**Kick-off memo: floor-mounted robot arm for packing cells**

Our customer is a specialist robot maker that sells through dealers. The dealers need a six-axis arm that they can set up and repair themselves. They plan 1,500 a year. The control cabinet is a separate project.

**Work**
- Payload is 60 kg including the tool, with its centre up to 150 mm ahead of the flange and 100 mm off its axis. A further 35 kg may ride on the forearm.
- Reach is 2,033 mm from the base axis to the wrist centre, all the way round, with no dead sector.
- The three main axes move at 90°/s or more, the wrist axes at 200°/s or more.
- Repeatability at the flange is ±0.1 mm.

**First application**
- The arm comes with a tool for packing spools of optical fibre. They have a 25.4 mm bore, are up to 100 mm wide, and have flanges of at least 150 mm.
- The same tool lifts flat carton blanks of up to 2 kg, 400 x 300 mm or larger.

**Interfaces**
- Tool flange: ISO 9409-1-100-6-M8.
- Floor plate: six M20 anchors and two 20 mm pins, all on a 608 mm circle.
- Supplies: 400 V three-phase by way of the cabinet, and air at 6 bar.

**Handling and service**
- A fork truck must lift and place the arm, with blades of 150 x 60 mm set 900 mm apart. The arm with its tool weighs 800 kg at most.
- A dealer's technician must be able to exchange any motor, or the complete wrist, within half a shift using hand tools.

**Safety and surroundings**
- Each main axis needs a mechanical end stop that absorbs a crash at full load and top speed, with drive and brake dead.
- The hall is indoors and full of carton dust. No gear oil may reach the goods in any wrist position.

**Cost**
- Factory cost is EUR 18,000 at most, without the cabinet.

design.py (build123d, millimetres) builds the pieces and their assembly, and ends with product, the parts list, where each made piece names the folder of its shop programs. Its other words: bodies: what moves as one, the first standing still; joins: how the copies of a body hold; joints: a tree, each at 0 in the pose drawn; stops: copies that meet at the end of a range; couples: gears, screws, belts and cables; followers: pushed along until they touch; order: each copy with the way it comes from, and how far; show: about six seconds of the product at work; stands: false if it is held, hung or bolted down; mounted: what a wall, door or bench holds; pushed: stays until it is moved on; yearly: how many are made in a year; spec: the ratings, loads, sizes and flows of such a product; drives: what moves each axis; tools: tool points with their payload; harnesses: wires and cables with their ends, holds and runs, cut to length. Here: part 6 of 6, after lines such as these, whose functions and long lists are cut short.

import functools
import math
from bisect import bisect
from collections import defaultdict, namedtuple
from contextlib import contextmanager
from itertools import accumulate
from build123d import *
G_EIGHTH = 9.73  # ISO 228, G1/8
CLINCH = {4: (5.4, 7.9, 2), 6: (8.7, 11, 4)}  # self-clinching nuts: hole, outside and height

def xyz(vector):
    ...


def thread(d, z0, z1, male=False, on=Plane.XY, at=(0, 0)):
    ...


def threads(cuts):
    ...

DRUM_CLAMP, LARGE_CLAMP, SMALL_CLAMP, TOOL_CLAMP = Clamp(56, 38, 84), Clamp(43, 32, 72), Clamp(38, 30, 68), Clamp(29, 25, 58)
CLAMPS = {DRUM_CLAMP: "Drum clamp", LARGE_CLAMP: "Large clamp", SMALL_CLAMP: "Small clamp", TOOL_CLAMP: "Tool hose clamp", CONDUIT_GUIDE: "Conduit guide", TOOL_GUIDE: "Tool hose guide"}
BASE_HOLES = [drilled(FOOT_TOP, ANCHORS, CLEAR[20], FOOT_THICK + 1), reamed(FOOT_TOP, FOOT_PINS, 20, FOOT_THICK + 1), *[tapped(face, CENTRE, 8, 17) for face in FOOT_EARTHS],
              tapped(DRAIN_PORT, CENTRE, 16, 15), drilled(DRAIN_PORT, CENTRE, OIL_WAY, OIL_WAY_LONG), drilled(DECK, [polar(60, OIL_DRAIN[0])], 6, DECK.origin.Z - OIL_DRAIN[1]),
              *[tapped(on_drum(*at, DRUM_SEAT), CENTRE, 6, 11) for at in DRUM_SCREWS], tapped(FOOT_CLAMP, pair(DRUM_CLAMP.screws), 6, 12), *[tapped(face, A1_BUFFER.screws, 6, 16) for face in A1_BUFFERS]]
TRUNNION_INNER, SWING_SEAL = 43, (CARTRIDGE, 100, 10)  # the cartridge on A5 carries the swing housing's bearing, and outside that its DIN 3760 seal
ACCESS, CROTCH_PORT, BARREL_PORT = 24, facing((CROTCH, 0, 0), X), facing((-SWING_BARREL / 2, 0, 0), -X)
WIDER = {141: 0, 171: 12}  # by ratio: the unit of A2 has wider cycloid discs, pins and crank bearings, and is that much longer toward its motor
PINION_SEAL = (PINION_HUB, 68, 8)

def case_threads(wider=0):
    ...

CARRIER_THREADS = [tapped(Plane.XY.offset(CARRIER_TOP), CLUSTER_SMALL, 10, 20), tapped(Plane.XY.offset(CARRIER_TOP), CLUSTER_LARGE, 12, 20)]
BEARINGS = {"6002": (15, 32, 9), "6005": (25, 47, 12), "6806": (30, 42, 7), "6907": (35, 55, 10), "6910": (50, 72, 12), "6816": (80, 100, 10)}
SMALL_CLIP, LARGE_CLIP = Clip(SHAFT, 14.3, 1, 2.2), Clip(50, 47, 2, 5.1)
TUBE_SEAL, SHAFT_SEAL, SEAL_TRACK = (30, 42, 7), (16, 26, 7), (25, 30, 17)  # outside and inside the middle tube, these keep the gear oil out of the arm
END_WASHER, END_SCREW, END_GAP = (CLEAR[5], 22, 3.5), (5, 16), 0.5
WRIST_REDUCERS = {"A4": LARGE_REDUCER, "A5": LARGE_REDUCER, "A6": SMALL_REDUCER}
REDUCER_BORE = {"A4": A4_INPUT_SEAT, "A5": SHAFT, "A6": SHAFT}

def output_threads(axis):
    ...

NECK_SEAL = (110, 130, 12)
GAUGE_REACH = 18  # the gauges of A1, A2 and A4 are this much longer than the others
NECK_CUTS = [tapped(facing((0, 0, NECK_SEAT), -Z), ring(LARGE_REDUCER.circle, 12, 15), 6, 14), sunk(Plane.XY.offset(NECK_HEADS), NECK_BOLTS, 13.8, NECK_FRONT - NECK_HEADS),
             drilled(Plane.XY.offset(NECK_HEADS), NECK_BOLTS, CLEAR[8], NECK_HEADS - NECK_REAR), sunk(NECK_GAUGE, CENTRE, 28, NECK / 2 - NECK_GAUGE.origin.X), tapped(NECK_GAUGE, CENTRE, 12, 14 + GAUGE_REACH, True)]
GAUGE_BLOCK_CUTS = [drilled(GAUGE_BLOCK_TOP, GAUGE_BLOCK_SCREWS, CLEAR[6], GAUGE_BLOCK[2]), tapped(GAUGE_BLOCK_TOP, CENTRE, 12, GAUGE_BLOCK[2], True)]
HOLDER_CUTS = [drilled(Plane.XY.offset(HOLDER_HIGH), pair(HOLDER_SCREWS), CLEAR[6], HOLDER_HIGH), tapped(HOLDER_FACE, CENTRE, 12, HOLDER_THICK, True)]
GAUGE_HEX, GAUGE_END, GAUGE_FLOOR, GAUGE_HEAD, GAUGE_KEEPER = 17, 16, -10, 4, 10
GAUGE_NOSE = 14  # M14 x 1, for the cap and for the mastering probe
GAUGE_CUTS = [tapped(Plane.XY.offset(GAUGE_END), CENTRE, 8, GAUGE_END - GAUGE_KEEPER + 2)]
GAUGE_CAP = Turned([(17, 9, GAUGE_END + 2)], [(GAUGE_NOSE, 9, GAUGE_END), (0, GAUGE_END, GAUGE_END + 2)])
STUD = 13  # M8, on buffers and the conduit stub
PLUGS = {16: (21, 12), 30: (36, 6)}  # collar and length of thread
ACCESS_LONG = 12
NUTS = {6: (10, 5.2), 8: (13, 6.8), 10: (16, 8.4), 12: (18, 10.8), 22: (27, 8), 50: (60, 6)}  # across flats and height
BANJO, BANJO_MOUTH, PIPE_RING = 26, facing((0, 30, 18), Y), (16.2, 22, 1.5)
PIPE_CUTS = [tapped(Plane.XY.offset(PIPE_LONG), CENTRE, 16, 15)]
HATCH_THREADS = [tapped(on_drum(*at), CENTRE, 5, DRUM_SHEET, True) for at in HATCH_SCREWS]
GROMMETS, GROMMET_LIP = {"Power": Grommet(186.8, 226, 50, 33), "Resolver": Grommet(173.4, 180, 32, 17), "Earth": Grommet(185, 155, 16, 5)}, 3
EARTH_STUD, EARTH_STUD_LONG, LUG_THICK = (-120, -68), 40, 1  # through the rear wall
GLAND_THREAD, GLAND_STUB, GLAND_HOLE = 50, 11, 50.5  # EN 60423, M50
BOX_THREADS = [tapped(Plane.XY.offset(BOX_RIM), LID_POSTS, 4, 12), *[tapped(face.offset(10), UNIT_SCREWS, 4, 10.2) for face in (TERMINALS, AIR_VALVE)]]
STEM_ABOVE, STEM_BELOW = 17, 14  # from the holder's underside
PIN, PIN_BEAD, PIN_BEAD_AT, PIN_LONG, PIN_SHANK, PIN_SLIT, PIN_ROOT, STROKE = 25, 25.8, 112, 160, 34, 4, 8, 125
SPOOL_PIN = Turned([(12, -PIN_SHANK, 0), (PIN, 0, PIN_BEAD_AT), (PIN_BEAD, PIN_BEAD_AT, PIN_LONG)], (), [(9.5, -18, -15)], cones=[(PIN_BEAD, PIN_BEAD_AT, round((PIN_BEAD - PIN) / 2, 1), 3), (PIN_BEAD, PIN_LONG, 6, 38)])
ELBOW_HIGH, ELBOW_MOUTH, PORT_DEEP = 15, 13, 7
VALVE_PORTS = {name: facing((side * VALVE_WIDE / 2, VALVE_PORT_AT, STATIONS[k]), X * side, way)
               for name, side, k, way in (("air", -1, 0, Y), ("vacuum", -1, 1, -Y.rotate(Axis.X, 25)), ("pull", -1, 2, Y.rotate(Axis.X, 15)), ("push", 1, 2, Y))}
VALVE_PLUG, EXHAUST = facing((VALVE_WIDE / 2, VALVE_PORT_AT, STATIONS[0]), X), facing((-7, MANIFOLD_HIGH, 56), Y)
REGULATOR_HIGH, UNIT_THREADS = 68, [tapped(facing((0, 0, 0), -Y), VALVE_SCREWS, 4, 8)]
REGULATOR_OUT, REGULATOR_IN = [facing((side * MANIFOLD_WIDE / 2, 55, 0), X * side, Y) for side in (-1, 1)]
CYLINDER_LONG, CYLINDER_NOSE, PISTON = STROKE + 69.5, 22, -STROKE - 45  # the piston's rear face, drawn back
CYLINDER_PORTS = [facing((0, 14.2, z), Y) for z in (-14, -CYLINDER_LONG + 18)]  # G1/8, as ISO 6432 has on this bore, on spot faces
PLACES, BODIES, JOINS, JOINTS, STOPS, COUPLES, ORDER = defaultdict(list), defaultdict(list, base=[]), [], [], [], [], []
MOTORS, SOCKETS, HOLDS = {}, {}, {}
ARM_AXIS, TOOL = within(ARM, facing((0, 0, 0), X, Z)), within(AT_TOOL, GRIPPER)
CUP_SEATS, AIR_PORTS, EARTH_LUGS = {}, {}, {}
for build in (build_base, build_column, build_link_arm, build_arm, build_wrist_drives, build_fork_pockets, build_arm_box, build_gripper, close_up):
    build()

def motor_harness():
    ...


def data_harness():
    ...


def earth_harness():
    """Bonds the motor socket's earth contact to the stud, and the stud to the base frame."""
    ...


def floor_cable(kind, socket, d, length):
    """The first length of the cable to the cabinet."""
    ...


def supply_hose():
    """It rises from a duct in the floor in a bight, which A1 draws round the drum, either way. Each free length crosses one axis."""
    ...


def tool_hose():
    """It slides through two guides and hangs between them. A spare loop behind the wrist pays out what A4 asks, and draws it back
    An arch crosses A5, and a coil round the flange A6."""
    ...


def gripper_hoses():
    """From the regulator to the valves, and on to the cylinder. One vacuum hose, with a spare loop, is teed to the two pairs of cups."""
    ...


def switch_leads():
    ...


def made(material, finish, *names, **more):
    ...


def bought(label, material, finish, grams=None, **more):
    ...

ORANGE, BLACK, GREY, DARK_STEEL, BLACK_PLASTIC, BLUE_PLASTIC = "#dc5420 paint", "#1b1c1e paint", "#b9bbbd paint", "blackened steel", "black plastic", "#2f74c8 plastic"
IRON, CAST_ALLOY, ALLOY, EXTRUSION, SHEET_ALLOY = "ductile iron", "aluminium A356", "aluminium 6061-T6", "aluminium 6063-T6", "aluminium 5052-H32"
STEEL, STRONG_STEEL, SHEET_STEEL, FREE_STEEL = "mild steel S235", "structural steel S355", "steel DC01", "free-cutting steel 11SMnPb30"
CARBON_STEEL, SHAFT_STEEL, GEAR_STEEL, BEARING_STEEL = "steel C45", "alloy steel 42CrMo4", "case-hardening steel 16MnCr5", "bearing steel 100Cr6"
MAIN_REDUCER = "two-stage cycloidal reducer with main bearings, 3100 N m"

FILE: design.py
MAIN_SERVO = "AC servomotor 400 V, 22 N m at standstill, 66 N m peak, 4.4 kW at 3000 rpm, with keyed shaft, 24 V brake and resolver"
SHOULDER_REDUCER = "two-stage cycloidal reducer with main bearings and wide discs, 4000 N m"
SHOULDER_SERVO = "AC servomotor 400 V, long stack, 28 N m at standstill, 66 N m peak, 5.6 kW at 3000 rpm, with keyed shaft, 24 V brake of 32 N m and resolver"
WRIST_SERVO = "AC servomotor 400 V, 6 N m at standstill, 18 N m peak, 1.3 kW at 3000 rpm, with keyed shaft, 24 V brake and resolver"
BELT_SERVO = f"{WRIST_SERVO}; shaft 24 x 50 and slotted flange, for a belt"
CYLINDER = "pneumatic cylinder ISO 6432, 25 x 125, rod extended by 32"
MOTOR_MODULES = "crimp modules: 3 of 4 poles 830 V 40 A for 4 and 6 mm2, 2 of 6 poles 500 V 16 A and 1 of 12 poles 10 A for 0.75 mm2"
# at the joint: N m that it holds without end and N m at the peak, as the reducers bear them, and top speed in degrees a second; the cabinet holds A1 and A3 to 90 for their stops
RATINGS = {"A1": (2600, 6200, 90), "A2": (3900, 7500, 102), "A3": (2600, 6200, 90), "A4": (268, 670, 260), "A5": (268, 670, 245), "A6": (140, 350, 322)}
WRIST_REDUCER_GRAMS = {"A4": (1750, 2100, 250), "A5": (1700, 2100, 480), "A6": (1200, 1350, 480)}
BEARING_NAMES = {size: f"ball bearing {size}{'' if size in ('6002', '6816') else '-2RS'} C3, {' x '.join(map(str, sizes))}" for size, sizes in BEARINGS.items()} | {"6005": "BEARING 6005"}

product = {
    "name": "Six-axis industrial robot, 60 kg, 2033 mm",
    "yearly": 1500,
    "pieces": {
        **made(IRON, ORANGE, "Base frame", threads=threads(BASE_HOLES)),
        **made(IRON, ORANGE, "Column"),
        **made(CAST_ALLOY, ORANGE, "Link arm", "Arm", "Wrist body", "Wrist cover", "Swing housing"),
        **made(ALLOY, ORANGE, "Wrist neck", threads=threads(NECK_CUTS)),
        **made(ALLOY, "aluminium", "Pulley carrier", "Bearing sleeve", "Bearing cartridge", "Cup bar", "Cup holder", "Gripper beam", "End plate", "Head cheek"),
        **made(CAST_ALLOY, "aluminium", "Motor adapter"),
        **made(SHEET_ALLOY, "aluminium", "Box shelf"),
        **made(ALLOY, "#1b1c1e aluminium", "Adapter plate", "Face plate"),
        **made(EXTRUSION, "aluminium", "Cross profile", "Gripper head"),
        **made(GEAR_STEEL, "steel", "Pinion 12", "Pinion 14", "Spur gear", "Idler gear", "Small bevel gear", "Side bevel gear", "Tube bevel gear"),
        **made(SHAFT_STEEL, "steel", "Outer tube", "Middle tube", "Inner shaft", "Long cross shaft", "Short cross shaft", "A5 input shaft", "A6 input shaft", "Idler pin"),
        **made(CARBON_STEEL, DARK_STEEL, "Tool flange", "Centring ring", "Motor pulley", "A4 pulley", "A5 pulley", "Coupling", "A5 centring flange"),
        **made(CARBON_STEEL, "zinc steel", "Notch plate", "Notch pin"),
        **made(BEARING_STEEL, "steel", "Seal sleeve"),
        **made(STRONG_STEEL, DARK_STEEL, "Stop ring", "Stop dog", "Stop shoe", "Stop lug"),
        **made(CARBON_STEEL, DARK_STEEL, "Spool pin", threads=[thread(12, -PIN_SHANK, SPOOL_PIN.grooves[0][1], True)]),
        **made(STEEL, DARK_STEEL, "Drain pipe", threads=[thread(16, -12, -2, True), *threads(PIPE_CUTS)]),
        **made(STEEL, "steel", "Bevel spacer", "Bearing spacer"),
        **made(CARBON_STEEL, "steel", "Trunnion"),
        **made(STEEL, ORANGE, "Cable tray"),
        **made(STEEL, "zinc steel", "Gauge block", threads=threads(GAUGE_BLOCK_CUTS)),
        **made(STEEL, "zinc steel", "Gauge holder", threads=threads(HOLDER_CUTS)),
        **made(FREE_STEEL, "zinc steel", "Gauge cartridge", threads=[thread(12, -GAUGE_END, -3, True), thread(GAUGE_NOSE, GAUGE_END, 8, True), *threads(GAUGE_CUTS)]),
        **made(FREE_STEEL, "zinc steel", "Long gauge cartridge", threads=[thread(12, -GAUGE_END - GAUGE_REACH, -3, True), thread(GAUGE_NOSE, GAUGE_END, 8, True), *threads(GAUGE_CUTS)]),
        **made("stainless steel 303", "stainless steel", "Gauge pin", "Long gauge pin"),
        **made("stainless steel 304", "stainless steel", "Gauge spring"),
        **made(STEEL, BLACK, "Drum", threads=threads(HATCH_THREADS)),
        **made(STEEL, BLACK, "Seam strap", "Gauge bracket", "Base cover", "Hose stay", "Pocket plate", "Pocket stay", "Pocket saddle", "Fork pocket"),
        **made(SHEET_STEEL, BLACK, "Junction box", "Partition", "Junction lid", "Board lid", "Outlet box", "Drum hatch"),
        **made("foam", "black rubber", "Lid gasket"),  # closed-cell EPDM
        **made(STEEL, "zinc steel", "Hose plate", "Wrist hose plate", "Swing hose angle", "Hose tab"),
        **made("FR4", "green", "Resolver board"),
        "Reducer case": bought(MAIN_REDUCER, SHAFT_STEEL, ORANGE, 19000, threads=threads(case_threads())),
        "Reducer carrier": bought(MAIN_REDUCER, SHAFT_STEEL, "steel", 21500, threads=threads(CARRIER_THREADS)),
        "Reducer crank 49": bought(MAIN_REDUCER, GEAR_STEEL, "steel", 1250),
        "Shoulder reducer case": bought(SHOULDER_REDUCER, SHAFT_STEEL, ORANGE, 21200, threads=threads(case_threads(WIDER[171]))),
        "Shoulder reducer carrier": bought(SHOULDER_REDUCER, SHAFT_STEEL, "steel", 22700, threads=threads(CARRIER_THREADS)),
        "Reducer crank 51": bought(SHOULDER_REDUCER, GEAR_STEEL, "steel", 1500),
        **{f"{axis} reducer {part}": bought(f"sealed cycloidal bearing reducer {size.outside}, ratio {size.ratio}, bore {REDUCER_BORE[axis]}", SHAFT_STEEL, "steel", grams, threads=threads(output_threads(axis)) * (part == "output"))
           for axis, size in WRIST_REDUCERS.items() for part, grams in zip(("case", "output", "input"), WRIST_REDUCER_GRAMS[axis])},
        "Main motor": bought(MAIN_SERVO, ALLOY, BLACK, 15500),
        "Main motor rotor": bought(MAIN_SERVO, SHAFT_STEEL, "steel", 7300),
        "Main motor angled socket": bought(MAIN_SERVO, "zinc", "nickel", 90),
        "Shoulder motor": bought(SHOULDER_SERVO, ALLOY, BLACK, 18800),
        "Shoulder motor rotor": bought(SHOULDER_SERVO, SHAFT_STEEL, "steel", 8800),
        "Shoulder motor power socket": bought(SHOULDER_SERVO, "zinc", "nickel", 280),
        "Shoulder motor angled socket": bought(SHOULDER_SERVO, "zinc", "nickel", 90),
        **{f"{name}{part}": bought(label, material, finish, grams) for name, label in (("Wrist motor", WRIST_SERVO), ("Belt motor", BELT_SERVO))
           for part, material, finish, grams in (("", ALLOY, BLACK, 4700), (" rotor", SHAFT_STEEL, "steel", 2100), (" angled socket", "zinc", "nickel", 90))},
        "Belt motor straight socket": bought(BELT_SERVO, "zinc", "nickel", 50),
        **{f"Bearing {size} {race} ring": bought(label, BEARING_STEEL, "steel") for size, label in BEARING_NAMES.items() for race in ("inner", "outer")},
        "Belt": bought("toothed belt HTD 512-8M-20", "rubber CR", "black rubber"),
        "Key": bought("parallel key DIN 6885 A 5 x 5 x 12", CARBON_STEEL, "steel"),
        **{name: bought(f"circlip DIN 471 {size.shaft} x {size.thick}", "spring steel", DARK_STEEL, flexible=True) for name, size in (("Circlip", SMALL_CLIP), ("Large circlip", LARGE_CLIP))},
        "O-ring": bought("O-ring 240 x 3", "rubber FKM", "black rubber"),
        **{f"{name} seal": bought("radial lip seal {} x {} x {}".format(*size), "rubber FKM", "black rubber") for name, size in (("Pinion", PINION_SEAL), ("Neck", NECK_SEAL), ("Tube", TUBE_SEAL), ("Shaft", SHAFT_SEAL), ("Swing", SWING_SEAL))},
        "Seal track": bought("hardened inner ring IR 25 x 30 x 17, plunge-ground", BEARING_STEEL, "steel"),
        "Steady bush": bought("oil-impregnated sintered bush ISO 2795, 16 x 20 x 20", "sintered bronze", "bronze"),
        "Case seal": bought("O-ring 93 x 1.5", "rubber FKM", "black rubber"),
        "Flange seal": bought("O-ring 60 x 1.5", "rubber FKM", "black rubber"),
        "Trunnion seal": bought("O-ring 77 x 1.5", "rubber FKM", "black rubber"),
        "End washer": bought("countersunk shaft-end washer 22 x 3.5 for M5", CARBON_STEEL, DARK_STEEL),
        "End screw": {"bought": "ISO10642 M{}x{}".format(*END_SCREW)},
        "Access plug": bought("taper screw plug DIN 906 M24 x 1.5, with sealing coat", STEEL, "zinc steel", threads=[thread(ACCESS, 0, -ACCESS_LONG, True)]),
        "Stop dowel": bought("hardened dowel pin ISO 8734 12 m6 x 40", BEARING_STEEL, "steel"),
        **{f"{name} grommet": bought(f"split sealing grommet with a lip for each cable, hole {size.hole}", "rubber EPDM", "black rubber") for name, size in GROMMETS.items()},
        **{name: bought(f"screw plug M{d} x 1.5 x {PLUGS[d][1]} with a captive sealing ring", STEEL, "zinc steel", threads=[thread(d, 0, -PLUGS[d][1], True)]) for name, d in (("Drain plug", 16), ("Oil plug", 30))},
        "Buffer": bought("block buffer 45 x 72 x 52, solid polyurethane 95 Shore A, bonded to a steel foot", "TPU", "black rubber"),
        "Drain elbow": bought("banjo elbow M16 x 1.5, with its hollow screw and sealing rings", STEEL, "zinc steel", threads=[thread(16, 0, -12, True), thread(16, 0, -13, on=BANJO_MOUTH)]),
        "Sealing ring": bought("sealing ring DIN 7603 A 16 x 22 x 1.5", "copper", "copper"),
        "Wrist buffer": bought("stop buffer 30 x 20, stud M8", "TPU", "black rubber", threads=[thread(8, 0, -STUD, True)]),
        "Lug buffer": bought("block buffer 75 x 60 x 100, solid polyurethane 95 Shore A, bonded to a steel foot, 2100 J in a crash", "TPU", "black rubber"),
        "Base buffer": bought("block buffer 52 x 80 x 80, solid polyurethane 95 Shore A, bonded to a steel foot", "TPU", "black rubber"),
        "Cover seal": bought("O-ring 222 x 1.5", "rubber FKM", "black rubber"),
        "Bevel shim": bought("shim ring DIN 988 15 x 21 x 1", CARBON_STEEL, "steel"),
        "Plate spacer": bought("spacer sleeve 5.5 x 10 x 10", STEEL, "zinc steel"),
        "Gauge keeper": bought("hollow lock screw M8 x 6", CARBON_STEEL, DARK_STEEL, threads=[thread(8, GAUGE_END, GAUGE_KEEPER, True)]),
        "Gauge cap": bought("knurled protective cap M14 x 1", "PA6", BLACK_PLASTIC, threads=[thread(*GAUGE_CAP.inside[0])]),
        "Tooth lock washer": bought("serrated lock washer DIN 6798 A 8.4", "spring steel", "zinc steel"),
        "Gland nut": bought("lock nut M50 x 1.5", "PA6", BLACK_PLASTIC, threads=[thread(GLAND_THREAD, 0, NUTS[GLAND_THREAD][1])]),
        "Cylinder nut": bought("nose nut M22 x 1.5", STEEL, "zinc steel", threads=[thread(22, 0, NUTS[22][1])]),
        "Belt plug": bought("blanking plug for a bore of 44", "rubber NBR", "black rubber"),
        "Conduit stub": bought("corrugated conduit 45 on a blind end fitting, stud M8", "PA6", BLACK_PLASTIC, threads=[thread(8, 0, -STUD, True)]),
        **{name: bought(f"hinged conduit {name.split()[-1]} {size.bore}", "PA6-GF30", BLACK_PLASTIC) for size, name in CLAMPS.items()},
        **{f"{name} gland": bought(f"split conduit gland {size.bore}, M50 x 1.5", "PA6", BLACK_PLASTIC, threads=[thread(GLAND_THREAD, 0, -GLAND_STUB, True)])
           for name, size in (("Large", LARGE_CLAMP), ("Small", SMALL_CLAMP), ("Tool hose", TOOL_CLAMP))},
        "Flange gland": bought(f"split conduit flange {LARGE_CLAMP.bore}", "PA6", BLACK_PLASTIC),
        "Motor socket": bought(f"heavy-duty bulkhead housing, enlarged, for a 24 B frame, IP65, EMC, two locking levers; {MOTOR_MODULES}", "aluminium A380", GREY),
        "Data socket": bought("heavy-duty bulkhead housing 24 B, IP65, EMC, two locking levers; crimp insert for signals", "aluminium A380", GREY),
        "Screen clamp": bought("split EMC screen clamp 32, with a conductive insert for six cables", "zinc", "nickel"),
        "Motor plug": bought(f"heavy-duty hood, enlarged, for a 24 B frame, with lid and EMC gland; {MOTOR_MODULES}", "aluminium A380", GREY, 1200),
        "Data plug": bought("heavy-duty hood 24 B with signal insert", "aluminium A380", BLACK, 450),
        "Arm box": bought("enclosure 442 x 250 x 92, IP65", "PC", "#b4b5b9 plastic", threads=threads(BOX_THREADS)),
        "Arm box lid": bought("enclosure lid 442 x 250 x 56", "PC", "#b4b5b9 plastic"),
        "Warning plate": bought("self-adhesive warning plate 160 x 38 x 1, printed: joint falls without its motor, sling or prop it before drawing any of A2 to A6, up to 3430 N m at A2", SHEET_ALLOY, "#f2c230 paint"),
        "Terminal block": bought("terminal block, 8 poles", "PA6", "grey plastic", 60),
        "Air valve": bought("shut-off valve for hose 8", ALLOY, "aluminium", 150),
        "Valve block": bought("valve terminal 24 V with a 5/2 valve, a vacuum ejector and its switch, and two sensor inputs", ALLOY, "#deded8 plastic", 420,
                              threads=[*threads(UNIT_THREADS), thread(G_EIGHTH, 0, -PORT_DEEP, on=EXHAUST), *[thread(5, 0, -PORT_DEEP, on=face) for face in VALVE_PORTS.values()]]),
        "Regulator": bought("pressure regulator 1 to 7 bar, for hose 8", ALLOY, "#8d9094 aluminium", 130, threads=[*threads(UNIT_THREADS), thread(5, 0, -PORT_DEEP, on=REGULATOR_OUT)]),
        "Silencer": bought("silencer G1/8", "HDPE", BLACK_PLASTIC, threads=[thread(G_EIGHTH, 0, -6, True)]),
        "Cylinder switch": bought("magnetic cylinder switch 24 V on a clip for bore 25, with lead and M8 plug", "PA6", "grey plastic"),
        "Suction cup": bought("bellows suction cup 36, M5", "rubber NBR", "black rubber", threads=[thread(5, 0, -6, True)]),
        "Cup stem": bought("suction cup stem M10, with M5 in both ends", "brass C360", "nickel",
                           threads=[thread(10, 0, STEM_ABOVE, True), thread(5, -STEM_BELOW, PORT_DEEP - STEM_BELOW), thread(5, STEM_ABOVE, STEM_ABOVE - PORT_DEEP)]),
        **{name: bought(f"push-in {kind} M5 for hose 6, with a needle valve", "PBT-GF30", finish, 9, threads=[thread(5, 0, -5, True)])
           for name, kind, finish in (("Cup tee", "vacuum tee", BLUE_PLASTIC), ("Cup elbow", "vacuum elbow", BLUE_PLASTIC), ("Flow control", "elbow", "nickel"))},
        "Union tee": bought("push-in union tee for hose 6, with a fixing eye", "PBT-GF30", "#deded8 plastic"),
        "Air elbow": bought("push-in elbow M5 for hose 6", "brass C360", "nickel", threads=[thread(5, 0, -5, True)]),
        "Cylinder elbow": bought("push-in elbow G1/8 for hose 6", "brass C360", "nickel", threads=[thread(G_EIGHTH, 0, -5, True)]),
        "Cylinder barrel": bought(CYLINDER, "stainless steel 304", "stainless steel", 320, threads=[thread(22, 0, CYLINDER_NOSE, True), *[thread(G_EIGHTH, 0, -7, on=face) for face in CYLINDER_PORTS]]),
        "Cylinder rod": bought(CYLINDER, "stainless steel 304", "chrome", 170),
        **{name: {"bought": name.replace("Screw", "ISO4762"), "finish": ORANGE if name[6:] in ("M10x40", "M12x40", "M10x45") else DARK_STEEL} for name in PLACES if name.startswith("Screw")},
        **{name: {"bought": name.replace("Dowel", "ISO2338")} for name in PLACES if name.startswith("Dowel")},
        "Button screw": {"bought": "ISO7380 M6x10"},
        "Long button screw": {"bought": "ISO7380 M6x12"},
        "Hatch screw": {"bought": "ISO7380 M5x6"},
        "Countersunk screw": {"bought": "ISO10642 M4x10"},
        "Washer": {"bought": "ISO7089 M8"},
        "Earth stud": {"bought": f"ROD M8x{EARTH_STUD_LONG}"},
        "Lock nut": {"bought": "ISO7040 M6"},
        **{name: {"bought": name.replace("Nut", "ISO4032")} for name in PLACES if name.startswith("Nut")},
        **{f"Clinch nut M{d}": {"bought": f"CLINCH M{d}"} for d in CLINCH},
        "Standoff": {"bought": "STANDOFF M3x8"},
    },
    "bodies": dict(BODIES),
    "joins": JOINS,
    "joints": JOINTS,
    "stops": STOPS,
    "followers": [{"joint": "trailing stop", "between": ["Stop dog-1", "Stop lug-1"], "pushed": True}],
    "couples": COUPLES,
    # the A6 motor also turns with A5
    "drives": [*[{"joint": axis, "by": MOTORS[axis], "rated": rated, "peak": peak, "speed": speed, "brake": True, **({"with": "A4"} if axis in ("A5", "A6") else {})} for axis, (rated, peak, speed) in RATINGS.items()],
               {"joint": "pusher", "by": MOTORS["pusher"], "rated": 240, "peak": 290, "speed": 300}],
    "tools": [{"on": "Tool flange-1", "at": xyz(TOOL.origin), "payload_kg": 60}],
    "harnesses": [motor_harness(), data_harness(), earth_harness(), floor_cable("motor", "Motor socket-1", 26, 325), floor_cable("data", "Data socket-1", 12, 315), supply_hose(), tool_hose(), *gripper_hoses(), *switch_leads()],
    "order": ORDER,
    "show": [{"move": {"A1": 40, "A2": 70, "A3": -25, "A5": 45, "A6": -90}, "seconds": 1.4},
             {"move": {"A2": 35, "A3": -20, "A5": 60}, "seconds": 0.8},
             {"move": {"A1": -150, "A4": 90, "A5": 24, "A6": -180}, "seconds": 3.2},
             {"move": {"A2": 62, "A3": -32, "A4": 0, "A5": -30, "A6": -360}, "seconds": 1},
             {"move": {"pusher": STROKE}, "seconds": 0.4},
             {"move": {"A1": 0, "A2": 0, "A3": 0, "A5": 0, "A6": 0, "pusher": 0}, "seconds": 2.6}],
    "stands": False,
    "mounted": ["Base frame-1"],
    "spec": {"grams": 685000,
             "mates": [["Tool flange-1", "PCD 100"]], "volts": 400, "loads": [{"on": "Tool flange-1", "newtons": 600, "way": [0, 0, -1], "at": xyz(TOOL.origin)}],
             "flows": [{"of": "air", "bar": 0.6, "in": xyz(cup.offset(20).origin), "out": xyz(AIR_PORTS[name][1].offset(-3).origin), "bore": 2} for name, cup in CUP_SEATS.items()]},
}
